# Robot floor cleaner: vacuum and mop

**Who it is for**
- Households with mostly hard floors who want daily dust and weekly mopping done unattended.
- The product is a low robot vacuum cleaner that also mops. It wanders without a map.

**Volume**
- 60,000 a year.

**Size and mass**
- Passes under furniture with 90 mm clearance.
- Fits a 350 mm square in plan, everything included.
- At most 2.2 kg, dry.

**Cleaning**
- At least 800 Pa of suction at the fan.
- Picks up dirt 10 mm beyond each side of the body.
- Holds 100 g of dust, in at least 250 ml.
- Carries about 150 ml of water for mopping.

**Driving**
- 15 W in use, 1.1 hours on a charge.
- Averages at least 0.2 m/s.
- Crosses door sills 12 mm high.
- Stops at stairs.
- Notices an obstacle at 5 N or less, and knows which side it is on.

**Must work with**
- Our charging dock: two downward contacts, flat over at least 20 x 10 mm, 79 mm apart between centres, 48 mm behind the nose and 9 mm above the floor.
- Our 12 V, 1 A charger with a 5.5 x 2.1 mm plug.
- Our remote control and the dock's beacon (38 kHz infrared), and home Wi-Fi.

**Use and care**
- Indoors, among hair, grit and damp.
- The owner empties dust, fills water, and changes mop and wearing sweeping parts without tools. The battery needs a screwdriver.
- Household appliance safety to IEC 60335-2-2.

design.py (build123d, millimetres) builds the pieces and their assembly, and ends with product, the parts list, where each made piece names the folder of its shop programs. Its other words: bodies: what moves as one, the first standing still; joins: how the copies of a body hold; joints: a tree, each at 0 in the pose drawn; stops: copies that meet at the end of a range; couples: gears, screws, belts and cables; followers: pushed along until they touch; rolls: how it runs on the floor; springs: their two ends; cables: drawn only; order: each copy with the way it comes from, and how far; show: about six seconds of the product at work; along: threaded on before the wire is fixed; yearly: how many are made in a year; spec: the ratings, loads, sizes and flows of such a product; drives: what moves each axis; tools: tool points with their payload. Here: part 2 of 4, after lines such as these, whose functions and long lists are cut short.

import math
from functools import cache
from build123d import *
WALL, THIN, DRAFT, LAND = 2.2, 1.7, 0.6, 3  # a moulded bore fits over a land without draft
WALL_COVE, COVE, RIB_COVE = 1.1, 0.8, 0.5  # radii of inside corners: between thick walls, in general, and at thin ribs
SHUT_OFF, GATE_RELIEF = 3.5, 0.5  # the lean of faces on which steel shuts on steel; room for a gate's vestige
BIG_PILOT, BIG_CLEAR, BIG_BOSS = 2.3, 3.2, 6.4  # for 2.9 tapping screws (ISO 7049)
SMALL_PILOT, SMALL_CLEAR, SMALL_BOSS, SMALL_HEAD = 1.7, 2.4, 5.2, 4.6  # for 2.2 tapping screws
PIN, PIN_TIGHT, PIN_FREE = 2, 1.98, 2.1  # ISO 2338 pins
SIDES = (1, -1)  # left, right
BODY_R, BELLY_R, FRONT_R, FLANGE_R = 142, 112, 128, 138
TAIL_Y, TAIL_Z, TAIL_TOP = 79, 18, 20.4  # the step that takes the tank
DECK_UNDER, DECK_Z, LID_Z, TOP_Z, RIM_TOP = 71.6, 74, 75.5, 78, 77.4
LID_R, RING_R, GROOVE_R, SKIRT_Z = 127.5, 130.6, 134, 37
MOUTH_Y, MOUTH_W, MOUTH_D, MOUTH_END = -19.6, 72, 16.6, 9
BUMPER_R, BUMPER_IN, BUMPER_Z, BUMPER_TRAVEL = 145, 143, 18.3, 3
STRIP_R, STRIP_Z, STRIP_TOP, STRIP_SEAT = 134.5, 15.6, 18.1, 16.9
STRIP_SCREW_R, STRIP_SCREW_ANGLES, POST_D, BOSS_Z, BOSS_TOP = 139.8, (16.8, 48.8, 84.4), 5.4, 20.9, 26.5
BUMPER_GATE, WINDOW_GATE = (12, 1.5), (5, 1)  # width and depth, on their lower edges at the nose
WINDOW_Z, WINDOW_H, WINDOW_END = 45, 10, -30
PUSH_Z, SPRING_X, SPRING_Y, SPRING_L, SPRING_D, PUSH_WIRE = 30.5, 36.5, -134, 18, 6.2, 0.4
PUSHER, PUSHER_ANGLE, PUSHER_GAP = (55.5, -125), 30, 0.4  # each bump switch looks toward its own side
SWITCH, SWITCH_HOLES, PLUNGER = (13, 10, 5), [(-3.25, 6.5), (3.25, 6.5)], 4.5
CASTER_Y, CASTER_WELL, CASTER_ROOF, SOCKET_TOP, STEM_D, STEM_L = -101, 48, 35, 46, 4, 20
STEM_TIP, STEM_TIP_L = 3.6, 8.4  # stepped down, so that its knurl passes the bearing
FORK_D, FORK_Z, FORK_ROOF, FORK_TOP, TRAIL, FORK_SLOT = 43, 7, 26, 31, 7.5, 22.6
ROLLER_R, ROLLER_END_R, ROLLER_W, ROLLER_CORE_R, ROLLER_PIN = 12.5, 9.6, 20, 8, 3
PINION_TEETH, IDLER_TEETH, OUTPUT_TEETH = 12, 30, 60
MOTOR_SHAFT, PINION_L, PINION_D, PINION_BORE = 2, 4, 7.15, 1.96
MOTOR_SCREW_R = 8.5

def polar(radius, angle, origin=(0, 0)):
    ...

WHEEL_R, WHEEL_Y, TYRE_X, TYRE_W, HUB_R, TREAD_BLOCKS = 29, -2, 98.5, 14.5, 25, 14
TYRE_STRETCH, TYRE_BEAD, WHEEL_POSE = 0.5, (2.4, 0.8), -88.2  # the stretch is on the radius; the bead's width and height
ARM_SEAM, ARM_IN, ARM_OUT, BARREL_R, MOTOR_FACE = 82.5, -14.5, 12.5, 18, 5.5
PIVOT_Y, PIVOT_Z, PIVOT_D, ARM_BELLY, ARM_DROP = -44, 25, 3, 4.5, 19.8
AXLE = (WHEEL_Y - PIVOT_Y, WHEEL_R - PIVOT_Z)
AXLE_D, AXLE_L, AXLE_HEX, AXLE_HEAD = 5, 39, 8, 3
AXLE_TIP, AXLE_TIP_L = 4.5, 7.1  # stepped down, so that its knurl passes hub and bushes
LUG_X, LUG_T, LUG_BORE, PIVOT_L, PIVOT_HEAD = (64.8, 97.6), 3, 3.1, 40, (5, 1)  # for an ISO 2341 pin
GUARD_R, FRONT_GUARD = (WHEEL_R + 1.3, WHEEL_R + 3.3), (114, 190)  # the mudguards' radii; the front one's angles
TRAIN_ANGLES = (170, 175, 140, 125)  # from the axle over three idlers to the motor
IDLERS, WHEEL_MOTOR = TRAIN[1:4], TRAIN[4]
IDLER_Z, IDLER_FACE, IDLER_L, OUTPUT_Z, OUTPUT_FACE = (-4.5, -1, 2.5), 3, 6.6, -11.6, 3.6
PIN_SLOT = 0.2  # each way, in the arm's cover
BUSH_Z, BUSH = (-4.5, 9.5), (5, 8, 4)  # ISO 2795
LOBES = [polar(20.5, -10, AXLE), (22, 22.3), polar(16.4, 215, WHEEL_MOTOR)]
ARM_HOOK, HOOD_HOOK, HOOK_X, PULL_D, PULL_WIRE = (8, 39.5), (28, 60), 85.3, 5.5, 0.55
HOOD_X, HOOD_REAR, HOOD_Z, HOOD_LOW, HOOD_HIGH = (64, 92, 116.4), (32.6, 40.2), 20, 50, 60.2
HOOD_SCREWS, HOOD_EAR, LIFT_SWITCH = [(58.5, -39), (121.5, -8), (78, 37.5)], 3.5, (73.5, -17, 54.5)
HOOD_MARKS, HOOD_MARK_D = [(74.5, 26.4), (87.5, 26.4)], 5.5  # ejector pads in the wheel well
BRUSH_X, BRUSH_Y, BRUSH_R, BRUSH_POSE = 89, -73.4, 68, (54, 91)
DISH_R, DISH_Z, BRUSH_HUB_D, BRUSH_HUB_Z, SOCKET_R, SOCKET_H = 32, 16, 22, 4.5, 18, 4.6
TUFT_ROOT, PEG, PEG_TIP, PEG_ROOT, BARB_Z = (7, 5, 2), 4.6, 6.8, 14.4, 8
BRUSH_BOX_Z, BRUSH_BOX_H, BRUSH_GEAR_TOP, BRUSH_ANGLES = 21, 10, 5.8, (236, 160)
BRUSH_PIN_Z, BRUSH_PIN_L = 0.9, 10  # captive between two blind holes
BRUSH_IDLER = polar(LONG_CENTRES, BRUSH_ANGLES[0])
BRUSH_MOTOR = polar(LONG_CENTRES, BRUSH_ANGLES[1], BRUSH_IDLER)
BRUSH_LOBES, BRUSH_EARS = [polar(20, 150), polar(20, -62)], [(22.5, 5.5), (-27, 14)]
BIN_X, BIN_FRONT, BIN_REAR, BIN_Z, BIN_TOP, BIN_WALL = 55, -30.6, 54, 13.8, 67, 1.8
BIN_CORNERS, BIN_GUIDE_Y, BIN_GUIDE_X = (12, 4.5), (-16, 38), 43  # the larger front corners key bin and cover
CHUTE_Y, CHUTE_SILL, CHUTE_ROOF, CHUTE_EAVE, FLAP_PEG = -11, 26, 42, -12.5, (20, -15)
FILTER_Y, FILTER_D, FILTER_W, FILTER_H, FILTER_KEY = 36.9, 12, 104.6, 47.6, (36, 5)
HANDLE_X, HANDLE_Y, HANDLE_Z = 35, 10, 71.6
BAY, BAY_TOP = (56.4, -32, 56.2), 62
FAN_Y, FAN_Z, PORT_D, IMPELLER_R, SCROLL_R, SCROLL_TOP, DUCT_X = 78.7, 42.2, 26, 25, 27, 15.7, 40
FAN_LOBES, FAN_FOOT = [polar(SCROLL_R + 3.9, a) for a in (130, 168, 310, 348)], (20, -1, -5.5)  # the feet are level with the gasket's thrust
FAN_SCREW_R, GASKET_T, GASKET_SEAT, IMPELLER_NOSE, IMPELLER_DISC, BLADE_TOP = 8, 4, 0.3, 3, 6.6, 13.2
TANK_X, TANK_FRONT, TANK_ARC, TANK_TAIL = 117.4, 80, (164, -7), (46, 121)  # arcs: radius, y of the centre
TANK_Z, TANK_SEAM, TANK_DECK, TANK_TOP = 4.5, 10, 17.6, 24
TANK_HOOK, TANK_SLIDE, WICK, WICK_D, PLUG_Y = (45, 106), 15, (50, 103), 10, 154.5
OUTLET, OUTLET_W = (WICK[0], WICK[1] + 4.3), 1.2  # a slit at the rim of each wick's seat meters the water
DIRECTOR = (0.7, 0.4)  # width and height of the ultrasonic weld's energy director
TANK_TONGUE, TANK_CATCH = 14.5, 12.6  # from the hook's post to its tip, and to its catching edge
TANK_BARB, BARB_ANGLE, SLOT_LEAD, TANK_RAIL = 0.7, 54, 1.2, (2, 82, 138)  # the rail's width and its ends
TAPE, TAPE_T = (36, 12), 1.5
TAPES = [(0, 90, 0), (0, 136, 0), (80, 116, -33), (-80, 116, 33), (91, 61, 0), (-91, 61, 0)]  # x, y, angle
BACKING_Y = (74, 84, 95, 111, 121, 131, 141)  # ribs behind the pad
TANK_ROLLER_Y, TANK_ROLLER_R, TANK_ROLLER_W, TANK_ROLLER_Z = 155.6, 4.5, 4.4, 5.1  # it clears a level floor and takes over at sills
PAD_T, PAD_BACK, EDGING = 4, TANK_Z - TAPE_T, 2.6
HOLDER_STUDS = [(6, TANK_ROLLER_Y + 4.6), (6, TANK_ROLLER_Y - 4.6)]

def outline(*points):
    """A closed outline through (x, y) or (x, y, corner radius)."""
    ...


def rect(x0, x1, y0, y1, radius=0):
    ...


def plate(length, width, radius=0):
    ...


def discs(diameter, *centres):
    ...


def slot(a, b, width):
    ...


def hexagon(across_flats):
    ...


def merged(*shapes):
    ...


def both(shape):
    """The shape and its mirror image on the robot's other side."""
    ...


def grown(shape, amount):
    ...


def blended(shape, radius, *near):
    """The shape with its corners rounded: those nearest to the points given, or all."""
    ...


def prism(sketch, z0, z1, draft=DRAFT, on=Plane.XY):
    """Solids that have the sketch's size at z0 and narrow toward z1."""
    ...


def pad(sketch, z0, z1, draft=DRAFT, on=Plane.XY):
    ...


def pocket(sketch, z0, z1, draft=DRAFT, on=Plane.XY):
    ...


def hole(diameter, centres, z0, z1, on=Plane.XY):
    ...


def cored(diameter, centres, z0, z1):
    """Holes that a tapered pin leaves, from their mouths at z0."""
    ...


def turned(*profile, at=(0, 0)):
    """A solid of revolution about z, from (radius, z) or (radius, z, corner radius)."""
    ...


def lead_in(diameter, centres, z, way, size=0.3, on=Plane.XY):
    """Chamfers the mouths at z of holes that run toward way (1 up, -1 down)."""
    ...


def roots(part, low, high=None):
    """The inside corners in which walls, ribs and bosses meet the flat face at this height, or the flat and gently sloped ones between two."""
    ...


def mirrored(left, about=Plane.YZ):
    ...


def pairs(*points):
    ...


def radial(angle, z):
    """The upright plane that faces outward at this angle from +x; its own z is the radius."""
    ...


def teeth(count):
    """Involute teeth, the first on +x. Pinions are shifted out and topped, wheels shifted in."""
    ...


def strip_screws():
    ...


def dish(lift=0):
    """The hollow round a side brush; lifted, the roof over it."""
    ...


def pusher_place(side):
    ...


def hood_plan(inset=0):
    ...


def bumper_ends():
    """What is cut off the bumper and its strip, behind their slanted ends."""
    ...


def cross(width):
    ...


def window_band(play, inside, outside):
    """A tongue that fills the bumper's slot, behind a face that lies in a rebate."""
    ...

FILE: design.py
@cache
def make_bumper():
    with BuildPart() as part:
        add(turned((BUMPER_IN + 0.15, BUMPER_Z), (BUMPER_R, BUMPER_Z), (BUMPER_R, 73.4, 2.5), (GROOVE_R + 0.5, RIM_TOP - 0.1),
                   (GROOVE_R, RIM_TOP - 0.6), (GROOVE_R, 75.5), (BUMPER_IN, 72.1, 1), (BUMPER_IN, BOSS_TOP)))
        pocket(bumper_ends(), 0, 90, 0)
        add(window_band(0.1, 141, BUMPER_R + 1), mode=Mode.SUBTRACT)
        sill, half = WINDOW_Z - WINDOW_H / 2, WINDOW_GATE[0] / 2 + 0.6  # room in the rebate for the vestige of the window's gate
        pocket(rect(-half, half, sill - 0.15 - GATE_RELIEF, sill + 0.5), BUMPER_R + 0.5, BUMPER_R - 1.3, on=Plane.XZ)
        # Screw bosses, and ribs that ride on the chassis's flange
        boss = discs(POST_D, (0, -STRIP_SCREW_R)) + rect(-1.6, 1.6, -BUMPER_IN - 0.8, -STRIP_SCREW_R)
        pad(merged(*[Rot(0, 0, s * a) * boss for s in SIDES for a in STRIP_SCREW_ANGLES]), BOSS_TOP, BOSS_Z)
        pad(merged(*[Rot(0, 0, s * a) * rect(-0.8, 0.8, -BUMPER_IN - 0.8, -135.6) for s in SIDES for a in (32, 64, 88)]), BOSS_TOP, BOSS_Z)
        hole(SMALL_PILOT, strip_screws(), BOSS_Z - 1, BOSS_TOP + 1)
        # Spring pegs and switch pushers
        within = prism(discs(2 * BUMPER_IN + 1), 0, 90, 0)
        add(prism(both(Pos(SPRING_X, PUSH_Z) * cross(7.4)), 141, -SPRING_Y, DRAFT, Plane.XZ) & within)
        peg = both(Pos(SPRING_X, PUSH_Z) * (plate(8, 1.4) + plate(1.4, 8)))
        grip = SPRING_D / 2 - PUSH_WIRE + 0.04  # each spring's end coil is pushed tight onto its peg, and goes in with the bumper
        cone = turned((0, 0), (grip, 0), (grip - 0.03, 2.5), (grip - 0.8, 5), (0, 5))
        cones = Part() + [Pos(s * SPRING_X, SPRING_Y, PUSH_Z) * Rot(-90, 0, 0) * cone for s in SIDES]
        add(prism(peg, 0.1 - SPRING_Y, -SPRING_Y - 5, DRAFT, Plane.XZ) & cones)
        pushers = prism(both(Pos(PUSHER[0], PUSH_Z) * (plate(8, 2) + plate(1.6, 5))), 141, -PUSHER[1] - 4, DRAFT, Plane.XZ) & within
        add(pushers - [pusher_place(s) * prism(rect(-10, 10, 0, 10), 0, WINDOW_Z, 0) for s in SIDES])
    return part.part


@cache
def make_bumper_window():
    with BuildPart() as part:
        add(window_band(0, BUMPER_IN - 0.3, BUMPER_R))
    return part.part


def strip_relief(reach=BUMPER_R + 1):
    """Room in the strip's hidden face for the vestige of the bumper's gate"""
    half = BUMPER_GATE[0] / 2 + 1.2
    return prism(rect(-half, half, -reach, -STRIP_R), STRIP_TOP, STRIP_TOP - GATE_RELIEF, 45)


@cache
def make_bumper_strip():
    side_notch = blended(discs(2 * 138.4) & outline((110, -52), (145, -52), (145, -19.5), (110, -11)), 2)
    with BuildPart() as part:
        add(turned((STRIP_R, STRIP_Z), (BUMPER_R, STRIP_Z, 1.2), (BUMPER_R, STRIP_TOP), (STRIP_R, STRIP_TOP)))
        pocket(bumper_ends() + outline((0, 0), polar(200, 0.9), (0, 200), polar(200, 179.1)), 0, 20, 0)
        pocket(rect(-17.3, 17.3, -141.3, -120, 2.5) + both(side_notch), 0, 20, 0)  # they clear the cliff sensors
        add(Pos(0, 0, 1.2) * dish(), mode=Mode.SUBTRACT)
        add(strip_relief(), mode=Mode.SUBTRACT)
        pad(discs(POST_D, *strip_screws()), STRIP_TOP, BOSS_Z, 0)
        hole(SMALL_HEAD, strip_screws(), STRIP_Z - 1, STRIP_SEAT)
        hole(SMALL_CLEAR, strip_screws(), STRIP_Z, BOSS_Z + 1)
    return part.part


# ---------------------------------------------------------------- wheel modules
def neck_plan(inset=0):
    """The gear case round the idlers, with the motor's plate."""
    edge = ARM_BELLY - inset
    neck = outline((-edge, -edge, edge - 0.1), (32, -edge), (32, 16 - inset), (8, 27 - inset), (-edge, 20))
    return neck + discs(2 * (14 - inset), WHEEL_MOTOR)


def arm_plan(inset=0):
    return neck_plan(inset) + Pos(AXLE) * Rot(0, 0, 180) * discs(2 * (BARREL_R - inset))


def motor_screws(centre, toward):
    return [polar(MOTOR_SCREW_R, toward + s * 90, centre) for s in SIDES]


def mudguard_plan(inner, outer, angles=(-25, 35)):
    fan = outline(AXLE, *[polar(45, a, AXLE) for a in (angles[0], sum(angles) / 2, angles[1])])
    return (discs(2 * outer, AXLE) - discs(2 * inner, AXLE)) & fan


def under_rear_guard():
    """The room under the rear mudguard's web; it widens toward the seam."""
    return prism(mudguard_plan(BARREL_R - 0.6, GUARD_R[1]), ARM_OUT - 0.3, 0, -SHUT_OFF)


def under_front_guard():
    """The front mudguard's upper end overhangs, clear of the housing's inner wall"""
    return prism(outline((26.2, 0), (27, ARM_OUT), (37, ARM_OUT + 1.5), (37, 0)), 0, AXLE[0], 0, Plane.YZ)


@cache
def make_arm_body_left():
    floor, under, web, guard_end = MOTOR_FACE - 2, ARM_OUT - 0.3, ARM_OUT + 1.8, TYRE_X + TYRE_W - ARM_SEAM + 0.2
    inner, outer = GUARD_R
    ring = turned((BARREL_R - 3, under), (outer, under), (outer - 0.3, guard_end), (inner + 0.3, guard_end), (inner, web, COVE), (BARREL_R - 3, web))
    ring = Pos(AXLE) * Rot(0, 0, 180) * ring
    with BuildPart() as part:
        pad(discs(2 * BARREL_R, AXLE), 0, ARM_OUT, 1)
        pad(neck_plan() + discs(7.2, *LOBES[1:]), 0, MOTOR_FACE, 1)
        fillet(roots(part, MOTOR_FACE), COVE)
        add(prism(discs(2 * BARREL_R + 0.6, AXLE), ARM_OUT, 0, 1) & under_rear_guard())
        pad(discs(7.6, LOBES[0]), ARM_OUT, 0, 1)
        pad(outline((-3, 34), (12, 29), (11.5, 42.6, 3), (5, 42.6, 3)), 0, 3.4, 1)  # the spring's eye
        add(ring & prism(mudguard_plan(BARREL_R - 4, outer + 1), under, guard_end + 1, 1))  # the rear mudguard and its web
        add(prism(mudguard_plan(*GUARD_R, FRONT_GUARD), 0, guard_end, 0.55) - under_front_guard())  # it keeps the tread's dirt off motor and boards
        fillet(roots(part, MOTOR_FACE).filter_by(lambda edge: edge.center().Y < LOBES[1][1]), RIB_COVE)
        pocket(neck_plan(THIN), 0, floor, 1)
        fillet(roots(part, floor), COVE)
        pocket(discs(2 * (BARREL_R - THIN), AXLE), 0, ARM_OUT - 2, 1)
        # Bearing bosses
        pad(discs(BUSH[1] + 4.2, AXLE), ARM_OUT - 1, BUSH_Z[0], 1)
        fillet(roots(part, ARM_OUT - 2), COVE)
        pad(discs(BUSH[1] + 4, AXLE), ARM_OUT - 1, BUSH_Z[1] + BUSH[2] - 0.1, 0)
        add([prism(discs(7.4), floor + 0.5, 0, 1), prism(discs(7.2), floor + 0.5, ARM_OUT + 1, 1)])
        add([prism(discs(4.6, centre), floor + 0.5, z + 0.15, 1) for centre, z in zip(IDLERS, IDLER_Z)])
        pad(discs(5, IDLERS[0]) & discs(2 * BARREL_R - 1.6, AXLE), ARM_OUT - 1, floor, 1)
        pocket(discs(AXLE_D + 2.2, AXLE), BUSH_Z[0], ARM_OUT + 2, 1)
        for z, way in ((BUSH_Z[0], 1), (BUSH_Z[1] + BUSH[2], -1)):
            hole(BUSH[1] - 0.06, [AXLE], z, z + way * BUSH[2])
            pocket(discs(BUSH[1] + 0.5, AXLE), z, z + way * 1.2, 15)
        hole(PIVOT_D + 0.15, [(0, 0)], -1, ARM_OUT + 2)
        pocket(discs(PIVOT_D + 0.6), 0, ARM_OUT + 1 - LAND, 1)
        hole(PIN_TIGHT, IDLERS, -6, floor + 1)
        add([prism(discs(PIN + 0.02, centre), floor + 1.2 - LAND, -6, -DRAFT) for centre in IDLERS[:2]], mode=Mode.SUBTRACT)
        hole(6.3, [WHEEL_MOTOR], 0, MOTOR_FACE + 1)
        hole(3.3, motor_screws(WHEEL_MOTOR, TRAIN_ANGLES[3]), 0, MOTOR_FACE + 1)
        cored(SMALL_PILOT + 0.05, LOBES, 0, ARM_OUT - 1.5)
        pocket(discs(2.5, ARM_HOOK), 0, 4, 1)
    return part.part


def idler_pin_seats():
    """The first pin locates the cover. The others lie in slots that point at it, so that all three go in"""
    first, width = Vector(IDLERS[0]), PIN + 0.04
    slots = [Pos(centre) * Rot(0, 0, Vector(1, 0).get_signed_angle(centre - first, Vector(0, 0, 1))) * slot((-PIN_SLOT, 0), (PIN_SLOT, 0), width)
             for centre in map(Vector, IDLERS[1:])]
    return [discs(width, IDLERS[0]), *slots]


@cache
def make_arm_cover_left():
    floor = ARM_IN + 1.8
    with BuildPart() as part:
        pad(arm_plan() + discs(7.2, *LOBES), 0, ARM_IN, 1)
        pad(outline((15.8, 28.4), (10.9, 42), (9.1, 41.4), (8, 33), (11, 28)), 0, ARM_IN + 1.5)  # it presses the lift switch
        pocket(outline((12.6, 31.6), (10.6, 37), (10.2, 33.6)), 0, ARM_IN + 3.5)
        pocket(arm_plan(THIN), 0, floor, 1)
        fillet(roots(part, floor), COVE)
        add([prism(discs(7.2), floor - 0.5, 0, 1), prism(discs(7.2), floor - 0.5, ARM_IN - 1.4, 0)])
        add([prism(discs(4.6, centre), floor - 0.5, z - IDLER_L - 0.15, 1) for centre, z in zip(IDLERS, IDLER_Z)])
        hole(PIVOT_D + 0.15, [(0, 0)], 1, ARM_IN - 2)
        pocket(discs(PIVOT_D + 0.7), 0, ARM_IN - 1.4 + LAND, 1)
        add([prism(seat, ARM_IN + 1, z - IDLER_L, -DRAFT) for seat, z in zip(idler_pin_seats(), IDLER_Z)], mode=Mode.SUBTRACT)
        pocket(discs(SMALL_HEAD + 0.2, *LOBES), ARM_IN - 0.1, -2, 1)
        hole(SMALL_CLEAR, LOBES, -3, 1)
    return part.part


def make_arm_body_right():
    return mirrored(make_arm_body_left(), Plane.XY)


def make_arm_cover_right():
    return mirrored(make_arm_cover_left(), Plane.XY)


def hood_body(inset=0):
    """The wheel housing's outside, or with an inset of one wall the room in it."""
    x0, x1, x2 = HOOD_X
    side = outline((-50, HOOD_Z), (50, HOOD_Z), (50, 38), (HOOD_REAR[1] - inset, 42 - inset / 2, 8),
                   (20 - inset / 2, HOOD_HIGH + WALL - inset, 20), (-50, HOOD_HIGH + WALL - inset))
    front = outline((x0 - 9, -60), (x2 + 9, -60), (x2 + 9, -18), (x1, -18), (x1, -13), (x0 - 9, -13))
    rail = prism(rect(x0 - 3, x0 + 8, PIVOT_Y + 6, 0), HOOD_Z, HOOD_Z + 8, SHUT_OFF)  # it runs on to the front ear
    with BuildPart() as part:
        pad(hood_plan(inset), HOOD_Z, 70)
        pocket(rect(x0 - 5, x1 + inset + 0.1, -50, 50), HOOD_LOW + WALL - inset, 71, -DRAFT)
        pocket(rect(-60, 60, HOOD_Z + 1, 71) - side, x0 - 5, x2 + 5, 0, Plane.YZ)
        step = roots(part, HOOD_LOW + WALL - inset)
        roof = part.edges().filter_by(lambda edge: edge.center().Z > 40 and edge.center().Y > PIVOT_Y + 6 and edge not in step)
        fillet(roof if inset else step, COVE)
        add(prism(front, 71, HOOD_Z - 1, SHUT_OFF) - rail, mode=Mode.SUBTRACT)
    return part.part


@cache
def make_wheel_housing_left():
    """Hidden under the top shell"""
    x, y, seat = LIFT_SWITCH
    screw, peg = ((x + dx, y + dy) for dx, dy in SWITCH_HOLES)
    roof = HOOD_LOW + WALL
    with BuildPart() as part:
        add(hood_body())
        for ear, root in zip(HOOD_SCREWS, ((HOOD_X[0] - 2, -37), (HOOD_X[2] - 3, HOOD_SCREWS[1][1]), (HOOD_SCREWS[2][0], HOOD_REAR[0] - 3))):
            pad(slot(ear, root, 7.6) - rect(HOOD_X[0] - 1, 70, -60, PIVOT_Y + 6), HOOD_Z, HOOD_Z + HOOD_EAR, 1)
        add(hood_body(WALL), mode=Mode.SUBTRACT)
        head = LUG_X[0] - LUG_T / 2 - PIVOT_HEAD[1] - 0.2  # a tab behind its head keeps the pivot pin in
        pad(rect(head - 5, head, PIVOT_Y - 3, HOOD_SCREWS[0][1], 0.8), HOOD_Z, HOOD_Z + HOOD_EAR - 1.2, 1)
        pad(rect(head - 2, head, PIVOT_Y - 3, PIVOT_Y + 1.4, 0.8), HOOD_Z, PIVOT_Z + 3)
        pad(discs(HOOD_MARK_D, *HOOD_MARKS), HOOD_LOW + 1, HOOD_LOW - 0.4, 0)
        pad(rect(HOOD_X[0] + 1, HOOD_X[1] + 1, WHEEL_Y - 1, WHEEL_Y + 1), HOOD_LOW + 1, WHEEL_R + BARREL_R)  # the arm's upper stop
        pad(discs(SMALL_BOSS, screw) + discs(4.2, peg), roof - 1, seat, 0)
        pad(discs(2.2, peg), seat, seat + 3)
        pad(rect(HOOK_X - 1.3, HOOK_X + 1.3, HOOD_HOOK[0] - 3.2, HOOD_HOOK[0] + 3.6), roof - 2, HOOD_HOOK[1] + 3)
        hole(2.4, [HOOD_HOOK], HOOK_X - 2, HOOK_X + 2, Plane.YZ)
        hole(SMALL_PILOT, [screw], seat + 1, HOOD_LOW - 1)
        hole(BIG_CLEAR, HOOD_SCREWS, HOOD_Z - 1, HOOD_Z + 4)
    return part.part


def make_wheel_housing_right():
    return mirrored(make_wheel_housing_left())


@cache
def make_pinion():
    with BuildPart() as part:
        pad(teeth(PINION_TEETH), 0, PINION_L, 0)
        hole(PINION_BORE, [(0, 0)], -1, PINION_L + 1)
        lead_in(PINION_BORE, [(0, 0)], PINION_L, -1, 0.2)
    return part.part


@cache
def make_wheel_idler():
    with BuildPart() as part:
        pad(teeth(IDLER_TEETH), 0, IDLER_FACE, 0)
        pad(teeth(PINION_TEETH), IDLER_FACE, IDLER_L, 0)
        hole(PIN_FREE, [(0, 0)], -1, IDLER_L + 1)
    return part.part


@cache
def make_wheel_gear():
    hub = BUSH_Z[0] - OUTPUT_Z - 0.15
    with BuildPart() as part:
        pad(teeth(OUTPUT_TEETH), 0, OUTPUT_FACE, 0)
        pocket(discs(24.5), OUTPUT_FACE + 1, 2, 2)
        pad(discs(AXLE_D + 4.4), 1, hub)
        hole(AXLE_TIP - 0.08, [(0, 0)], -1, hub + 1)
        lead_in(AXLE_TIP - 0.08, [(0, 0)], hub, -1)
    return part.part


def stepped_shank(diameter, length, tip, tip_length):
    """The profile of a headed shank, from its chamfered tip up to the head at z = 0."""
    return [(0, -length), (tip / 2 - 0.4, -length), (tip / 2, 0.7 - length), (tip / 2, tip_length - length),
            (diameter / 2, tip_length + 0.5 - length), (diameter / 2, 0)]


AXLE_SHANK = stepped_shank(AXLE_D, AXLE_L, AXLE_TIP, AXLE_TIP_L)


@cache
def make_wheel_axle():
    """A hexagon head drives the hub; the stepped tip is knurled for the gear, 4.7 over the knurl."""
    with BuildPart() as part:
        add(turned(*AXLE_SHANK, (0, 0)))
        pad(hexagon(AXLE_HEX), 0, AXLE_HEAD, 0)
    return part.part


def tyre_keys(play=0):
    """Six ribs on the hub drive the tyre"""
    return merged(*[Rot(0, 0, a) * rect(HUB_R - 1, HUB_R + TYRE_BEAD[1] - 0.1 + play, -1.2 - play, 1.2 + play) for a in range(30, 360, 60)])


def tyre_bead(play=0):
    """A bead round the hub's middle lies in a groove of the tyre, and keeps it from walking off either way"""
    half, crest, middle = TYRE_BEAD[0] / 2 + play, HUB_R + TYRE_BEAD[1] + play, TYRE_W / 2
    return turned((HUB_R - 1, middle - half - 0.4), (crest - 0.05, middle - half), (crest, middle),
                  (crest - 0.05, middle + half), (HUB_R - 1, middle + half + 0.4))


@cache
def make_wheel_hub():
    inner, seat = ARM_SEAM + BUSH_Z[1] + BUSH[2] + 0.15 - TYRE_X, TYRE_W - AXLE_HEAD - 0.5
    with BuildPart() as part:
        add(turned((0, TYRE_W), (HUB_R - 0.7, TYRE_W), (HUB_R - 0.05, TYRE_W - 0.6), (HUB_R + 0.05, TYRE_W / 2), (HUB_R - 0.05, 0),
                   (HUB_R - 1.7, 0), (HUB_R - 2, TYRE_W - 2),
                   (6.6, TYRE_W - 2), (6.5, seat - 2), (4.7, seat - 2), (4.5, inner), (0, inner)))
        pad(merged(*[Rot(0, 0, a) * rect(4, HUB_R - 1, -0.75, 0.75) for a in range(0, 360, 60)]), TYRE_W - 1, 3)
        fillet(roots(part, TYRE_W - 2), COVE)
        add([tyre_bead(), prism(tyre_keys(), TYRE_W / 2, 0)])
        pocket(hexagon(AXLE_HEX + 0.18), TYRE_W, seat, 1)
        pocket(discs(AXLE_D + 0.25), inner, seat - 2 * LAND, 1)
        hole(AXLE_D - 0.06, [(0, 0)], inner - 1, TYRE_W)
        lead_in(AXLE_D - 0.06, [(0, 0)], seat, -1)
    return part.part


@cache
def make_tyre():
    """Two staggered rows of studded blocks."""
    base, block, row, half = WHEEL_R - 1.5, WHEEL_R - 0.35, TYRE_W / 2, 8
    with BuildPart() as tread:
        pad((discs(2 * block) - discs(2 * base - 1)) & outline((0, 0), polar(40, -half), polar(40, half)), 0, row, 0)
        add([prism(Pos(0, z) * plate(1.1, 1.1), base, WHEEL_R - 0.005, 0, radial(a, row / 2)) for a in (-5.4, -1.8, 1.8, 5.4) for z in (-2, 0, 2)])
    with BuildPart() as part:
        pad(discs(2 * base) - discs(2 * (HUB_R - TYRE_STRETCH)), 0, TYRE_W, 0)
        pocket(tyre_keys(0.1), 0, TYRE_W / 2)
        add(tyre_bead(0.05) + prism(discs(2 * HUB_R - 1.5), TYRE_W / 2 - 1, TYRE_W / 2 + 1, 0), mode=Mode.SUBTRACT)
        add([Pos(0, 0, k % 2 * row) * Rot(0, 0, k * 180 / TREAD_BLOCKS) * tread.part for k in range(2 * TREAD_BLOCKS)])
    return part.part


def coil(diameter, wire, length):
    with BuildPart() as part:
        pad(discs(diameter) - discs(diameter - 2 * wire), 0, length, 0)
    return part.part


def spring_ends(side):
    """Where a wheel spring is hooked: on the arm, and on the housing."""
    return Vector(side * HOOK_X, PIVOT_Y + ARM_HOOK[0], PIVOT_Z + ARM_HOOK[1]), Vector(side * HOOK_X, *HOOD_HOOK)


PULL_L = round((spring_ends(1)[1] - spring_ends(1)[0]).length, 1)


def make_wheel_spring():
    return coil(PULL_D, PULL_WIRE, PULL_L)


def make_bumper_spring():
    return coil(SPRING_D, PUSH_WIRE, SPRING_L)


# ---------------------------------------------------------------- caster
def fork_body(inset, bottom):
    """The fork leans from its round top toward the roller."""
    rows = [(bottom, -TRAIL + inset / 3, 17.2, 12.8), (14, -3.8, 19.4, 16.9), (22, -1.1, 20.7, 19.9), (FORK_TOP, 0, FORK_D / 2, FORK_D / 2)]
    with BuildPart() as part:
        for z, y, a, b in rows:
            with BuildSketch(Plane.XY.offset(z)):
                with Locations((0, y)):
                    Ellipse(a - inset, b - inset)
        loft()
    return part.part


def fork_slot(margin=0):
    return rect(-FORK_SLOT / 2 - margin, FORK_SLOT / 2 + margin, -30, -TRAIL + ROLLER_R + 0.9 + margin, 4 + margin)


@cache
def make_caster_fork():
    with BuildPart() as part:
        add(fork_body(0, FORK_Z))
        add(fork_body(1.9, FORK_Z + 2) - prism(fork_slot(2), FORK_Z, FORK_ROOF + 2, 1)
            - prism(rect(-15.8, 15.8, -TRAIL - 3.3, -TRAIL + 3.3), FORK_Z, ROLLER_R + 3.4, 1), mode=Mode.SUBTRACT)
        pocket(fork_slot(), FORK_Z - 1, FORK_ROOF)
        pad(discs(STEM_D + 4.6), FORK_ROOF + 1, CASTER_ROOF - 0.05, 1.5)
        hole(STEM_TIP - 0.05, [(0, 0)], FORK_ROOF - 1, CASTER_ROOF)
        pocket(discs(STEM_TIP + 0.5), CASTER_ROOF, FORK_ROOF + 2 * LAND - 0.5, 3)
        # The roller's pin snaps up into two keyholes
        keyhole = discs(ROLLER_PIN + 0.04, (0, ROLLER_R)) + outline((-1.38, ROLLER_R), (-1.38, ROLLER_R - 1.2),
            (-1.9, FORK_Z - 1), (1.9, FORK_Z - 1), (1.38, ROLLER_R - 1.2), (1.38, ROLLER_R))
        pocket(Pos(-TRAIL, 0) * keyhole, -14.3, 14.3, 0, Plane.YZ)
    return part.part


def roller_barrel():
    with BuildPart() as part:
        with BuildSketch(Plane.XZ):
            with BuildLine():
                crown = ThreePointArc((ROLLER_END_R, -ROLLER_W / 2), (ROLLER_R, 0), (ROLLER_END_R, ROLLER_W / 2))
                Polyline(crown @ 1, (0, ROLLER_W / 2), (0, -ROLLER_W / 2), crown @ 0)
            make_face()
        revolve(axis=Axis.Z)
    return part.part


def roller_core():
    """The hub's outside: a drum with three keys at each end, which lock the tyre."""
    with BuildPart() as part:
        for way in SIDES:
            keys = merged(*[Rot(0, 0, a - 30 * way) * rect(0, ROLLER_R + 1, -2.6, 2.6) for a in (0, 120, 240)])
            pad(discs(2 * ROLLER_CORE_R) + keys, 0, way * (ROLLER_W / 2 + 1), 1)
    return part.part


def roller_boss(way):
    return prism(discs(7.4), 0, way * (FORK_SLOT / 2 - 0.35), 1)


@cache
def make_caster_hub():
    with BuildPart() as part:
        add(roller_core())
        add(roller_barrel(), mode=Mode.INTERSECT)
        for way in SIDES:
            pocket(discs(2 * ROLLER_CORE_R - 3.4), way * ROLLER_W / 2, way, 1)
            add(roller_boss(way))
            pocket(discs(ROLLER_PIN + 0.45), way * FORK_SLOT / 2, way * (LAND - 0.2), 1)
        hole(ROLLER_PIN + 0.15, [(0, 0)], -ROLLER_W, ROLLER_W)
    return part.part


@cache
def make_caster_tyre():
    with BuildPart() as part:
        add(roller_barrel())
        add(roller_core(), mode=Mode.SUBTRACT)
    return part.part


STEM_PROFILE = [*stepped_shank(STEM_D, STEM_L, STEM_TIP, STEM_TIP_L), (3.5, 0), (3.5, 1.2), (3.1, 1.6), (0, 1.6)]


@cache
def make_caster_stem():
    with BuildPart() as part:
        add(turned(*STEM_PROFILE))
    return part.part


# ---------------------------------------------------------------- side brushes
def brush_box_plan(inset=0):
    return discs(2 * (18 - inset), (0, 0), BRUSH_IDLER) + discs(2 * (14.4 - inset), BRUSH_MOTOR)


@cache
def make_brush_base_left():
    """The gearbox's tray"""
    with BuildPart() as part:
        pad(brush_box_plan() + discs(SMALL_BOSS + 0.4, *BRUSH_LOBES), BRUSH_BOX_H, 0, 1)
        pocket(brush_box_plan(THIN), BRUSH_BOX_H, 1.8, 1)
        pad(discs(10.1), 0.5, DISH_Z + 0.3 - BRUSH_BOX_Z, 1)
        fillet(roots(part, 0) + roots(part, 1.8), COVE)
        pad(discs(10) + discs(4.4, BRUSH_IDLER), 1, 2.1, 0)
        hole(7.1, [(0, 0)], -6, 3)
        lead_in(7.1, [(0, 0)], 2.1, -1)
        hole(PIN_TIGHT, [BRUSH_IDLER], BRUSH_PIN_Z, 3)
        cored(SMALL_PILOT + 0.05, BRUSH_LOBES, BRUSH_BOX_H, 1.8)
    return part.part

@cache
def make_brush_cover_left():
    """It carries the motor, and is screwed to the chassis by two ears"""
    ears = merged(slot((0, 0), BRUSH_EARS[0], 7.6), slot(BRUSH_MOTOR, BRUSH_EARS[1], 7.6))
    with BuildPart() as part:
        pad(brush_box_plan() + discs(SMALL_BOSS + 0.4, *BRUSH_LOBES) + discs(32, BRUSH_MOTOR) + ears, BRUSH_BOX_H, BRUSH_BOX_H + 2, 0)
        pad(discs(4.4, BRUSH_IDLER), BRUSH_BOX_H, BRUSH_BOX_H - 0.65, 0)
        hole(PIN + 0.04, [BRUSH_IDLER], BRUSH_BOX_H - 1, BRUSH_PIN_Z + BRUSH_PIN_L + 0.15)
        for diameter, centres in ((3.2, [(0, 0)]), (6.3, [BRUSH_MOTOR]), (2.8, motor_screws(BRUSH_MOTOR, BRUSH_ANGLES[1])),
                                  (SMALL_CLEAR, BRUSH_LOBES), (BIG_CLEAR, BRUSH_EARS)):
            hole(diameter, centres, BRUSH_BOX_H - 1, BRUSH_BOX_H + 3)
    return part.part


def make_brush_base_right():
    return mirrored(make_brush_base_left())


def make_brush_cover_right():
    return mirrored(make_brush_cover_left())


@cache
def make_brush_idler():
    with BuildPart() as part:
        pad(teeth(PINION_TEETH), 2.2, 6.4, 0)
        pad(teeth(OUTPUT_TEETH), 6.4, 9.2, 0)
        pocket(discs(25) - discs(7), 10, 8.2, 0)
        hole(PIN_FREE, [(0, 0)], 0, 10)
    return part.part


@cache
def make_brush_gear():
    """The output gear with its journal and a split square peg, whose two barbs click into the brush; it pulls off with about 25 N."""
    shoulder, tip, half = PEG_ROOT - BRUSH_BOX_Z, PEG_TIP - BRUSH_BOX_Z, PEG / 2
    barb = Pos(half, BARB_Z - BRUSH_BOX_Z) * outline((-0.6, -1), (-0.1, -1), (0.35, 0), (0.35, 0.1), (-0.1, 0.6), (-0.6, 0.6))
    with BuildPart() as part:
        pad(teeth(OUTPUT_TEETH), 2.2, BRUSH_GEAR_TOP, 0)
        pocket(discs(25) - discs(8), 7, 4.2, 0)
        add(turned((0, shoulder), (3.39, shoulder), (3.45, 2.2 - LAND), (3.45, 3), (2, 3), (2, BRUSH_GEAR_TOP), (1.95, BRUSH_BOX_H - 0.15),
                   (1.5, BRUSH_BOX_H - 0.15), (1.5, BRUSH_BOX_H + 1.7), (1.2, BRUSH_BOX_H + 2), (0, BRUSH_BOX_H + 2)))
        pad(plate(PEG, PEG), shoulder, tip)
        chamfer(part.edges().group_by(Axis.Z)[0], 0.2)
        pad(both(barb), -1, 1, 0, Plane.XZ)
        pocket(plate(2.1, 2 * PEG), tip, shoulder)
        pocket(discs(1.9), shoulder - 0.5, 3.5)
    return part.part


def tuft_troughs():
    """The tufts' roots lie in these; they are open on the hub's hidden side"""
    length, width, height = TUFT_ROOT
    trough = rect(SOCKET_R - length + 0.2, SOCKET_R + 1, -width / 2 - 0.08, width / 2 + 0.08)
    return prism(merged(*[Rot(0, 0, a) * trough for a in (0, 120, 240)]), BRUSH_HUB_Z + SOCKET_H, BRUSH_HUB_Z + (SOCKET_H - height) / 2, 1)


def barb_window(reach=BRUSH_HUB_D):
    """The peg's barbs catch in this on all four sides of the socket; it runs out through the hub's side between two arms"""
    half = PEG / 2 + 0.6
    return prism(rect(-reach, half, -half, half), BARB_Z - 1.1, BARB_Z + 0.6, 0)


@cache
def make_brush_hub():
    parting, arms = BRUSH_HUB_Z + SOCKET_H, (0, 120, 240)
    socket = outline((6, -5.4), (SOCKET_R, -3.6, 0.6), (SOCKET_R, 3.6, 0.6), (6, 5.4))
    with BuildPart() as part:
        add(turned((0, BRUSH_HUB_Z - 0.6), (6, BRUSH_HUB_Z - 0.6, 20), (BRUSH_HUB_D / 2 - 0.1, BRUSH_HUB_Z + 0.2, 1.5),
                   (BRUSH_HUB_D / 2, parting), (BRUSH_HUB_D / 2 - 0.1, 13), (0, 13)))
        pad(merged(*[Rot(0, 0, a) * socket for a in arms]), parting, BRUSH_HUB_Z, 2)
        pocket(discs(BRUSH_HUB_D - 3.4), 13, BRUSH_HUB_Z + 1.8, 1)
        pad(discs(9.2), BRUSH_HUB_Z + 1, PEG_ROOT, 1)
        pocket(plate(PEG + 0.15, PEG + 0.15), PEG_ROOT, PEG_TIP - 0.3)
        pocket(plate(PEG + 0.8, PEG + 0.8), PEG_ROOT, PEG_ROOT - 0.4, 45)
        add([tuft_troughs(), barb_window()], mode=Mode.SUBTRACT)
    return part.part


@cache
def make_bristle_tuft():
    """Nylon bristles fused at the root; they fan out along x."""
    length, width, height = TUFT_ROOT
    reach, fall = BRUSH_R - SOCKET_R, BRUSH_HUB_Z + SOCKET_H / 2 - 0.75
    with BuildPart() as part:
        pad(rect(0.3 - length, 0.5, -width / 2, width / 2), -height / 2, height / 2, 0)
        strands = []
        for k in range(20):
            across, layer = k / 9.5 - 1, k % 2 * 2 - 1
            root = Plane.YZ * Pos(2.2 * across, 0.45 * layer) * plate(0.42, 0.6)
            tip = Plane.YZ * Pos(5.2 * across, 0.45 * layer - fall, reach) * plate(0.62, 0.6)
            strands.append(Solid.make_loft([root.wire(), tip.wire()], ruled=True))
        add(strands)
    return part.part


# ---------------------------------------------------------------- fan; its z runs forward from the motor's face
def scroll_plan(margin=0):
    """Two outlets, since floor and deck leave no room for one wide spiral."""
    radius = SCROLL_R + margin
    duct = rect(0, DUCT_X, 5 - margin, radius)
    return discs(2 * radius) + duct + Rot(0, 0, 180) * duct


def scroll_room():
    outlet = rect(DUCT_X - 1, DUCT_X + 1, 5, SCROLL_R)
    plan = blended(scroll_plan() + outlet + Rot(0, 0, 180) * outlet, COVE, (SCROLL_R, 5), (-SCROLL_R, -5))  # the two tongues
    return prism(plan, SCROLL_TOP, 4.3, 1)


def between_outlets():
    return prism(plate(2 * DUCT_X, 4 * SCROLL_R), SCROLL_TOP, 0, SHUT_OFF)


@cache
def make_fan_case():
    x, y, z = FAN_FOOT
    with BuildPart() as part:
        pad(scroll_plan(THIN) + discs(SMALL_BOSS + 0.4, *FAN_LOBES), SCROLL_TOP, 2.5, 1)
        pad(discs(28.6), 3, 0, 0)
        add(between_outlets(), mode=Mode.INTERSECT)
        add(scroll_room(), mode=Mode.SUBTRACT)
        hole(25, [(0, 0)], 5, 1.8)
        fillet(roots(part, 1.8, 4.3), COVE)
        pad(both(rect(x - 5, x + 5, y - 0.1, y + 2.1)), 3, z - 4.5, 0.55)
        pocket(both(slot((x, z), (x, z - 10), 5.4)), -y + 1, -y - 3, 0, Plane.XZ)
        hole(10.1, [(0, 0)], -1, 3)
        hole(2.8, pairs((FAN_SCREW_R, 0)), -1, 3)
        cored(SMALL_PILOT + 0.05, FAN_LOBES, SCROLL_TOP, 4.3)
    return part.part


@cache
def make_fan_cover():
    with BuildPart() as part:
        pad(scroll_plan(THIN) + discs(SMALL_BOSS + 0.4, *FAN_LOBES), SCROLL_TOP, SCROLL_TOP + 1.8, 0)
        pad(ring_plan(2 * SCROLL_R - 0.3, 2 * SCROLL_R - 2.5), SCROLL_TOP, SCROLL_TOP - 0.6, 0)
        pad(discs(PORT_D - 1), SCROLL_TOP, SCROLL_TOP - 1.8, 0)
        pad(ring_plan(PORT_D + 13, PORT_D + 0.4), SCROLL_TOP, SCROLL_TOP + 1.8 + GASKET_SEAT, 0)  # the gasket's seat
        hole(PORT_D - 3.6, [(0, 0)], SCROLL_TOP - 3, SCROLL_TOP + 3)
        lead_in(PORT_D - 3.6, [(0, 0)], SCROLL_TOP + 1.8, -1, 1)
        pad(plate(PORT_D, 1.4) + plate(1.4, PORT_D), SCROLL_TOP, SCROLL_TOP + 1.8, 0)  # a finger guard, for when the bin is out
        hole(SMALL_CLEAR, FAN_LOBES, SCROLL_TOP - 1, SCROLL_TOP + 3)
    return part.part


@cache
def make_impeller():
    """Seven blades, bent back to about 21 degrees from the tangent at the eye and 22 at the rim."""
    with BuildSketch() as blade:
        with BuildLine():
            ThreePointArc(polar(13.6, 0), polar(18.2, 37), polar(IMPELLER_R - 2, 66))
        trace(line_width=1.4)
    with BuildPart() as part:
        add(turned((0, IMPELLER_NOSE), (3, IMPELLER_NOSE), (3.1, IMPELLER_DISC - 1.4), (IMPELLER_R, IMPELLER_DISC - 1.4),
                   (IMPELLER_R, IMPELLER_DISC), (3.2, IMPELLER_DISC, 2), (3, 12), (0, 12)))
        pad(merged(*[Rot(0, 0, k * 360 / 7) * blade.sketch for k in range(7)]), IMPELLER_DISC - 0.4, BLADE_TOP, 1.2)
        fillet(roots(part, IMPELLER_DISC), COVE)
        hole(2.27, [(0, 0)], 2, 13)
        lead_in(2.27, [(0, 0)], IMPELLER_NOSE, 1)
        pocket(discs(2.5), 12, IMPELLER_DISC + LAND - 0.2, 1)
    return part.part


@cache
def make_impeller_shroud():
    with BuildPart() as part:
        pad(ring_plan(2 * IMPELLER_R, PORT_D), BLADE_TOP, BLADE_TOP + 1.3, 0)
        pad(ring_plan(PORT_D + 2.6, PORT_D), BLADE_TOP, BLADE_TOP + 1.9, 0)
        pad(ring_plan(2 * IMPELLER_R, 2 * IMPELLER_R - 2.6), BLADE_TOP, BLADE_TOP - 0.7, 0)  # centres it on the blades for welding
    return part.part


def ring_plan(outer, inner):
    return discs(outer) - discs(inner)


def port_gasket_plan():
    return ring_plan(PORT_D + 12, PORT_D + 1)


def mouth_gasket_plan():
    return rect(-41.5, 41.5, BAY[1] + COVE, CHUTE_Y + 5, 3) - rect(-MOUTH_W / 2 - 0.3, MOUTH_W / 2 + 0.3, BIN_FRONT + 2.2, CHUTE_Y + 0.2, 1)


def cut_from_sheet(plan, thickness):
    with BuildPart() as part:
        extrude(plan, thickness, dir=(0, 0, 1))
    return part.part


# Die-cut pieces: outline and thickness
SHEETS = {
    "Port gasket": (port_gasket_plan, GASKET_T),
    "Mouth gasket": (mouth_gasket_plan, 2),
    "Battery cushion": (lambda: plate(56, 12, 1), 2),
    "Filter sponge": (lambda: plate(FILTER_W - 3.4, FILTER_H - 3.4, 1), 3),
    "Filter gasket": (lambda: plate(FILTER_W - 2.6, FILTER_H - 0.8, 1) - plate(FILTER_W - 10.6, FILTER_H - 8.8, 1), GASKET_T),
    "Felt washer": (lambda: ring_plan(15, 7), 1.5),
    "Wick": (lambda: discs(WICK_D), 4),
    "Mop pad": (lambda: grown(pad_plan(), -EDGING), PAD_T),
}


def die_cut(name):
    plan, thickness = SHEETS[name]
    return cut_from_sheet(plan(), thickness)


def make_port_gasket():
    return die_cut("Port gasket")


def make_mouth_gasket():
    return die_cut("Mouth gasket")


def make_battery_cushion():
    return die_cut("Battery cushion")


def make_filter_sponge():
    return die_cut("Filter sponge")


def make_filter_gasket():
    return die_cut("Filter gasket")


def make_felt_washer():
    return die_cut("Felt washer")


def make_wick():
    return die_cut("Wick")


def make_mop_pad():
    return die_cut("Mop pad")


# ---------------------------------------------------------------- dust bin but for its inlet
def bin_plan(inset=0):
    x, front, rear = BIN_X - inset, (BIN_FRONT + inset, BIN_CORNERS[0] - inset), (BIN_REAR - inset, BIN_CORNERS[1] - inset)
    return outline((-x, *front), (x, *front), (x, *rear), (-x, *rear))


def chute_room():
    """The way from the mouth up and back into the bin. Its outlet leans forward from the sill."""
    front, sill, roof = BIN_FRONT + BIN_WALL + 0.5, CHUTE_Y - 0.15, CHUTE_ROOF - BIN_WALL
    lintel = sill - (roof - CHUTE_SILL) * math.tan(math.radians(SHUT_OFF))
    side = outline((front, BIN_Z - 1), (front + 0.25, 32, 14), (CHUTE_Y - 9, roof, 10), (lintel, roof), (sill, CHUTE_SILL), (CHUTE_Y, BIN_Z - 1))
    with BuildPart() as part:
        pad(side, -40, 40, 0, Plane.YZ)
        add(prism(rect(-MOUTH_W / 2, MOUTH_W / 2, -40, 0), BIN_Z - 1, 50), mode=Mode.INTERSECT)
        fillet(part.edges().filter_by(lambda edge: abs(edge.center().X) > 1 and edge.center().Z > BIN_Z and edge.center().Y < CHUTE_EAVE), COVE)
    return part.part


def flap_windows():
    """Holes in the chute's roof under the heads of the flap's two hooks; the flap covers them."""
    return prism(both(Pos(*FLAP_PEG) * rect(-1.5, 1.5, -1.8, -1)), CHUTE_ROOF - BIN_WALL - 1.5, CHUTE_ROOF + 1.45, 0)


@cache
def make_dust_bin():
    floor, back = BIN_Z + BIN_WALL, CHUTE_Y + BIN_WALL
    chute = outline((BIN_FRONT + 1.2, floor - 1), (BIN_FRONT + 1.2, 34), (CHUTE_Y - 9.6, CHUTE_ROOF, 8),
                    (CHUTE_EAVE, CHUTE_ROOF), (back, CHUTE_SILL - 3), (back + 0.1, floor - 1))
    with BuildPart() as part:
        pad(bin_plan(), BIN_TOP, BIN_Z)
        pocket(outline((BIN_REAR - 2, BIN_Z - 0.1), (BIN_REAR + 1, BIN_Z - 0.1), (BIN_REAR + 1, BIN_Z + 3.4)),
               -BIN_X, BIN_X, 0, Plane.YZ)  # slides past the gasket
        pocket(both(Pos(BIN_X, BIN_Z) * outline((-2, -0.1), (1, -0.1), (1, 2.9))), -BIN_REAR, -BIN_FRONT, 0, Plane.XZ)  # lead-ins at its foot
        pocket(Pos(BIN_FRONT, BIN_Z) * outline((1.1, -0.1), (-1, -0.1), (-1, 3.5)), -BIN_X, BIN_X, 0, Plane.YZ)
        pad(both(rect(BIN_X - 1, BIN_X + 0.9, HANDLE_Y - 9, HANDLE_Y + 9)), BIN_TOP, BIN_TOP - 2.4, 0)  # catches for the cover
        pocket(bin_plan(BIN_WALL), BIN_TOP, floor)
        add(prism(chute, -45, 45, 0, Plane.YZ) & prism(rect(-MOUTH_W / 2 - BIN_WALL, MOUTH_W / 2 + BIN_WALL, -40, 0), BIN_Z, 50))
        front_wall = part.faces().sort_by_distance((0, BIN_FRONT + BIN_WALL + 1, BIN_TOP - 10))[0]
        crease = front_wall.edges().filter_by(lambda edge: abs(edge.center().X) < MOUTH_W / 2 + BIN_WALL and edge.center().Z < CHUTE_ROOF)
        fillet(crease + roots(part, floor), COVE)
        add(chute_room(), mode=Mode.SUBTRACT)
        pocket(rect(-MOUTH_W / 2 + 0.4, MOUTH_W / 2 - 0.4, CHUTE_EAVE, 0), CHUTE_ROOF - BIN_WALL, CHUTE_SILL, 0)
        hook = Pos(FLAP_PEG[1], CHUTE_ROOF) * outline((1, -1), (1, 2.8), (-0.8, 2.8), (-1.8, 1.9), (-1.8, 1.45), (-1, 1.45), (-1, -1))
        for side in SIDES:
            pad(hook, side * FLAP_PEG[0] - 1.5, side * FLAP_PEG[0] + 1.5, 0, Plane.YZ)
        add(flap_windows(), mode=Mode.SUBTRACT)
        pad(both(rect(BIN_X - 5.5, BIN_X - 1, FILTER_Y - 2.7, FILTER_Y + 0.1)), floor - 1, BIN_TOP - 20, 0.55)  # they wedge the filter's foot onto its gasket
        hole(PORT_D, [(0, FAN_Z)], -BIN_REAR + 4, -BIN_REAR - 1, Plane.XZ)
    return part.part


@cache
def make_bin_cover():
    """Its hooks are stiff and the bin's side walls are the springs: squeezed in by 0.7, they let it go. The lip is left out there."""
    top = BIN_TOP + BIN_WALL
    hook = Pos(BIN_X, BIN_TOP) * outline((1.1, BIN_WALL), (2.7, BIN_WALL), (2.6, -4.7), (1.3, -4.7), (0.25, -3), (0.25, -2.45), (1.1, -2.45))
    filter_top = BIN_Z + BIN_WALL + FILTER_H
    wedge = Pos(FILTER_Y, filter_top) * outline((-1.4, 4), (0.6, 4), (0.55, -1), (-0.3, -2.6), (-1.3, -2.6))
    with BuildPart() as part:
        pad(bin_plan() + rect(-BIN_X - 2.7, BIN_X + 2.7, HANDLE_Y - 9, HANDLE_Y + 9, 1), BIN_TOP, top, 0)
        pad(bin_plan(BIN_WALL + 0.15) - bin_plan(BIN_WALL + 1.5) - rect(-60, 60, HANDLE_Y - 28, HANDLE_Y + 26), BIN_TOP, BIN_TOP - 2.5, 0)
        pad(rect(-BIN_X + 2.5, BIN_X - 2.5, FILTER_Y + 5, FILTER_Y + 6.5), BIN_TOP, filter_top + 0.1)  # it holds the filter down
        for side in SIDES:  # they press the filter's head onto its gasket
            pad(wedge, side * 22, side * 34, 0, Plane.YZ)
        pocket(both(rect(BIN_X + 0.1, BIN_X + 1.1, HANDLE_Y - 5, HANDLE_Y + 5)), BIN_TOP - 1, top + 1, 0)
        pad(both(hook), -HANDLE_Y - 5, -HANDLE_Y + 5, 0, Plane.XZ)
        pad(both(rect(HANDLE_X + 2.3, HANDLE_X + 5.9, HANDLE_Y - 3, HANDLE_Y + 3)), top - 1, HANDLE_Z + 2.6)
        hole(PIN_FREE, [(HANDLE_Y, HANDLE_Z)], -BIN_X, BIN_X, Plane.YZ)
    return part.part


@cache
def make_bin_handle():
    """A bail that lies on the cover; its origin is on its pivot."""
    bail = (discs(2 * HANDLE_X + 4, (0, 4)) - discs(2 * HANDLE_X - 7, (0, 4))) & rect(-50, 50, 4, 50)
    with BuildPart() as part:
        pad(bail + both(rect(HANDLE_X - 3.5, HANDLE_X + 2, 0, 4)), -1.5, 1.5, 0)
        for side in SIDES:
            pad(discs(5), side * (HANDLE_X - 3.5), side * (HANDLE_X + 2), 0, Plane.YZ)
        pad(rect(-4, 4, HANDLE_X + 2.6, HANDLE_X + 4.6), 0, BIN_TOP + BIN_WALL - HANDLE_Z, 0)  # it rests on this
        hole(PIN_TIGHT, [(0, 0)], -BIN_X, BIN_X, Plane.YZ)
    return part.part


@cache
def make_inlet_flap():
    """Hangs over the chute's outlet, and the air lifts it."""
    t, top, foot = 0.8, (CHUTE_EAVE + 0.05, CHUTE_ROOF), (CHUTE_Y + BIN_WALL + 0.05, CHUTE_SILL - 3)
    side = outline((FLAP_PEG[1] - 3.5, top[1]), top, foot, (foot[0] + t, foot[1]), (top[0] + t - 0.1, top[1] + 1.4, 0.8), (FLAP_PEG[1] - 3.5, top[1] + 1.4))
    with BuildPart() as part:
        pad(side, -MOUTH_W / 2 - 1.2, MOUTH_W / 2 + 1.2, 0, Plane.YZ)
        pocket(both(Pos(*FLAP_PEG) * plate(2.9, 1.9)), CHUTE_ROOF - 1, CHUTE_ROOF + 2, 0)  # buttoned over the bin's hooks
    return part.part


@cache
def make_filter_frame():
    """A tray with a grid; its z runs forward from the grid. Turned round, its two tabs make it too deep to go in behind the bin's wedges."""
    cell_w, cell_h = (FILTER_W - 6) / 3, (FILTER_H - 6) / 2
    with BuildPart() as part:
        pad(plate(FILTER_W, FILTER_H, 1.5), FILTER_D - 0.2, 0)
        pocket(plate(FILTER_W - 3, FILTER_H - 3, 0.5), FILTER_D - 0.2, 1.4)
        pad(plate(FILTER_KEY[0], FILTER_H) - plate(FILTER_W, FILTER_H - 3), FILTER_D - 0.2, FILTER_D + FILTER_KEY[1], 1)
        pocket(merged(*[Pos(c * cell_w, r * cell_h) * plate(cell_w - 2, cell_h - 2, 1) for c in (-1, 0, 1) for r in (-0.5, 0.5)]), -1, 2, 0)
    return part.part


@cache
def make_pleated_filter():
    width, height, pleats = FILTER_W - 3.4, FILTER_H - 3.4, 20
    zigzag = [(-width / 2 + k * width / (2 * pleats), 1.4 + 6 * (k % 2)) for k in range(2 * pleats + 1)]
    with BuildPart() as part:
        pad(outline(*zigzag, *[(x, z + 1.3) for x, z in zigzag[::-1]]), -height / 2, height / 2, 0, Plane.XZ)
    return part.part


# ---------------------------------------------------------------- water tank and pad
@cache
def tank_outline(inset=0):
    (radius, centre), (tail_r, tail_y) = TANK_ARC, TANK_TAIL
    sides = outline((TANK_X - 4.4 - inset, TANK_FRONT + inset), (TANK_X + 16 - inset, 180),
                    (-TANK_X - 16 + inset, 180), (-TANK_X + 4.4 + inset, TANK_FRONT + inset))
    plan = (discs(2 * (radius - inset), (0, centre)) + discs(2 * (tail_r - inset), (0, tail_y))) & sides
    for corner, near in ((20 + inset, (32, 153)), (6 - inset, (TANK_X - 4, TANK_FRONT)), (16 - inset, (TANK_X, 107))):
        plan = blended(plan, corner, *pairs(near))
    return plan


def tank_half(inset, z, edge):
    """One half's outside, or the room in it: from the seam to z, where its edge is rounded."""
    with BuildPart() as part:
        pad(tank_outline(inset), TANK_SEAM, z, 1)
        fillet(part.edges().group_by(Axis.Z)[-1 if z > TANK_SEAM else 0], edge)
    return part.part


def body_recess(margin=0):
    """The tank's top steps down under the robot's body."""
    plan = blended(discs(2 * (BODY_R + 1 + margin)) + rect(-160, 160, 0, 91 + margin), 4 - margin, *pairs((110, 91)))
    return prism(plan, TANK_DECK - margin, TANK_TOP + 1, -3)


def filler_plan(margin=0):
    return slot((-7, PLUG_Y), (7, PLUG_Y), 8 + 2 * margin)


def tank_hook_profile():
    y, under = TANK_HOOK[1], TAIL_TOP + 0.05
    return outline((y, TANK_DECK - 1), (y + 3, TANK_DECK - 1), (y + 2.9, under + 1.6, 1), (y - TANK_TONGUE, under + 1.6), (y - TANK_TONGUE, under), (y, under))


@cache
def make_tank_top():
    with BuildPart() as part:
        add(tank_half(0, TANK_TOP, 4))
        add(body_recess(), mode=Mode.SUBTRACT)
        add(tank_half(THIN, TANK_TOP - THIN, 4 - THIN) - body_recess(THIN), mode=Mode.SUBTRACT)
        fillet(roots(part, TANK_DECK - THIN, TANK_TOP - THIN), COVE)
        pad(both(rect(25, 26.4, 92, 132)) + both(rect(68, 69.4, 90, 120)), TANK_DECK - 1, TANK_Z + THIN + 2)  # baffles
        fillet(roots(part, TANK_DECK - THIN), RIB_COVE)
        pad(both(rect(60, 61.4, 84, 124)), TANK_DECK - 0.5, TAIL_Z - 0.05, 0)  # rails that take up the hooks' play
        pocket(filler_plan(), TANK_TOP + 1, TANK_TOP - 3, 0)
        for side in SIDES:  # hooks, chamfered to find their slots
            pad(tank_hook_profile(), side * TANK_HOOK[0] - 5, side * TANK_HOOK[0] + 5, 0, Plane.YZ)
        crowns = both(Pos(*TANK_HOOK) * rect(-6, 6, -TANK_TONGUE - 1, 4))
        tongues = both(Pos(*TANK_HOOK) * rect(-5.1, 5.1, -TANK_TONGUE - 0.1, 3.1))
        add(prism(crowns, TAIL_TOP + 0.8, TAIL_TOP + 2, 0) - prism(tongues, TAIL_TOP + 0.8, TAIL_TOP + 2, 45), mode=Mode.SUBTRACT)
        rail = rect(-TANK_RAIL[0] / 2, TANK_RAIL[0] / 2, *TANK_RAIL[1:], 0.9)  # it keeps the tank square, so that a snagged ear can't twist it off
        pad(rail, TANK_DECK - 0.5, TAIL_TOP - 0.5)
        pocket(both(Pos(*TANK_HOOK) * rect(-2.5, 2.5, -TANK_CATCH, 3.2 - TANK_CATCH)), TAIL_TOP + 3, TAIL_TOP - 0.5, 0)
    return part.part


def tank_ears():
    return both(outline((72.4, 54.4, 3), (110, 54.4, 3), (110, TANK_FRONT + 1.5), (72.4, TANK_FRONT + 1.5)))


def backing_ribs():
    """Level with the hook-and-loop strips, they press the pad on the floor from edge to edge"""
    strips = merged(*[Pos(x, y) * Rot(0, 0, a) * plate(TAPE[0] + 3, TAPE[1] + 3) for x, y, a in TAPES])
    field = (tank_outline(5) + both(rect(74, 108, 60, TANK_FRONT + 8))) - strips
    ribs = merged(*[rect(-150, 150, y - 0.7, y + 0.7) for y in BACKING_Y]) & field
    return merged(*[face for face in ribs.faces() if face.area > 10])


def wick_outlets():
    """Slits in the wicks' bosses, open down to the floor so that the tank runs dry"""
    return prism(both(slot(OUTLET, polar(WICK_D, 90, WICK), OUTLET_W)), TANK_Z + THIN, TANK_SEAM - 1, -SHUT_OFF)


@cache
def make_tank_bottom():
    floor, roller, wicks, arch = TANK_Z + THIN, (0, TANK_ROLLER_Y), pairs(WICK), TANK_ROLLER_Z + TANK_ROLLER_R + 0.8
    with BuildPart() as part:
        add(tank_half(0, TANK_Z, 3))
        pad(tank_ears() + both(rect(72.4, 110, TANK_FRONT + 1.5, TANK_FRONT + 6)), floor, TANK_Z, 0)  # they back the pad's ears
        pad(tank_ears() & rect(-150, 150, TANK_FRONT - 0.2, 150), floor, TANK_SEAM - 0.2, 1)
        pad(tank_outline(THIN + 0.15), TANK_SEAM - 1, TANK_SEAM + 1.2, 0)  # a tongue locates the top for welding
        add([tank_half(THIN + 1.2, floor, 1), prism(tank_outline(THIN + 1.2), TANK_SEAM, TANK_SEAM + 2, 0)], mode=Mode.SUBTRACT)
        ridge = tank_outline((THIN - DIRECTOR[0]) / 2) - tank_outline((THIN + DIRECTOR[0]) / 2)
        pad(ridge, TANK_SEAM, TANK_SEAM + DIRECTOR[1], 35)  # the energy director, drawn as moulded: it melts into the top's rim
        pad(Pos(*roller) * plate(TANK_ROLLER_W + 4.4, 2 * TANK_ROLLER_R + 4.4, 2), floor - 1, arch + THIN)
        pad(Pos(*roller) * plate(13.6, 5.4, 1), floor - 1, TANK_ROLLER_Z + 2.8, 0)
        pad(backing_ribs(), TANK_Z + 0.1, PAD_BACK, 0)
        pad(discs(WICK_D + 3.4, *wicks), floor - 1, floor + 2.2, 0)
        pocket(Pos(*roller) * plate(TANK_ROLLER_W + 0.8, 2 * TANK_ROLLER_R + 1, 0.5), TANK_Z - 1, arch)
        pocket(slot((TANK_ROLLER_Y, TANK_Z - 2), (TANK_ROLLER_Y, TANK_ROLLER_Z), PIN + 0.1), -5.2, 5.2, 0, Plane.YZ)
        hole(WICK_D - 1, wicks, TANK_Z - 1, PAD_BACK + 3.6)
        add(wick_outlets(), mode=Mode.SUBTRACT)
        hole(2.1, pairs(*HOLDER_STUDS), TANK_Z - 1, TANK_Z + 0.7)
    return part.part


@cache
def make_roller_holder():
    """A clear frame with two skids, welded under the tank's tail."""
    with BuildPart() as part:
        pad(Pos(0, TANK_ROLLER_Y) * plate(18.4, 14.4, 1), TANK_Z, TANK_Z - 2.1, 0)
        pad(both(rect(7.6, 9.2, TANK_ROLLER_Y - 6, TANK_ROLLER_Y + 6)), TANK_Z - 1, 1.4, 0)
        pad(discs(1.9, *pairs(*HOLDER_STUDS)), TANK_Z, TANK_Z + 0.6, 0)
        pocket(Pos(0, TANK_ROLLER_Y) * plate(TANK_ROLLER_W + 0.8, 2 * TANK_ROLLER_R + 1, 1.5), 0, TANK_Z + 1, 0)
        pocket(slot((TANK_ROLLER_Y, TANK_Z + 2), (TANK_ROLLER_Y, TANK_ROLLER_Z), PIN + 0.1), -5.2, 5.2, 0, Plane.YZ)
    return part.part


@cache
def make_tank_roller():
    half = TANK_ROLLER_W / 2
    with BuildPart() as part:
        add(turned((PIN_FREE / 2, -half), (TANK_ROLLER_R - 0.3, -half, 1), (TANK_ROLLER_R + 0.03, 0, 3), (TANK_ROLLER_R - 0.3, half, 1), (PIN_FREE / 2, half)))
    return part.part
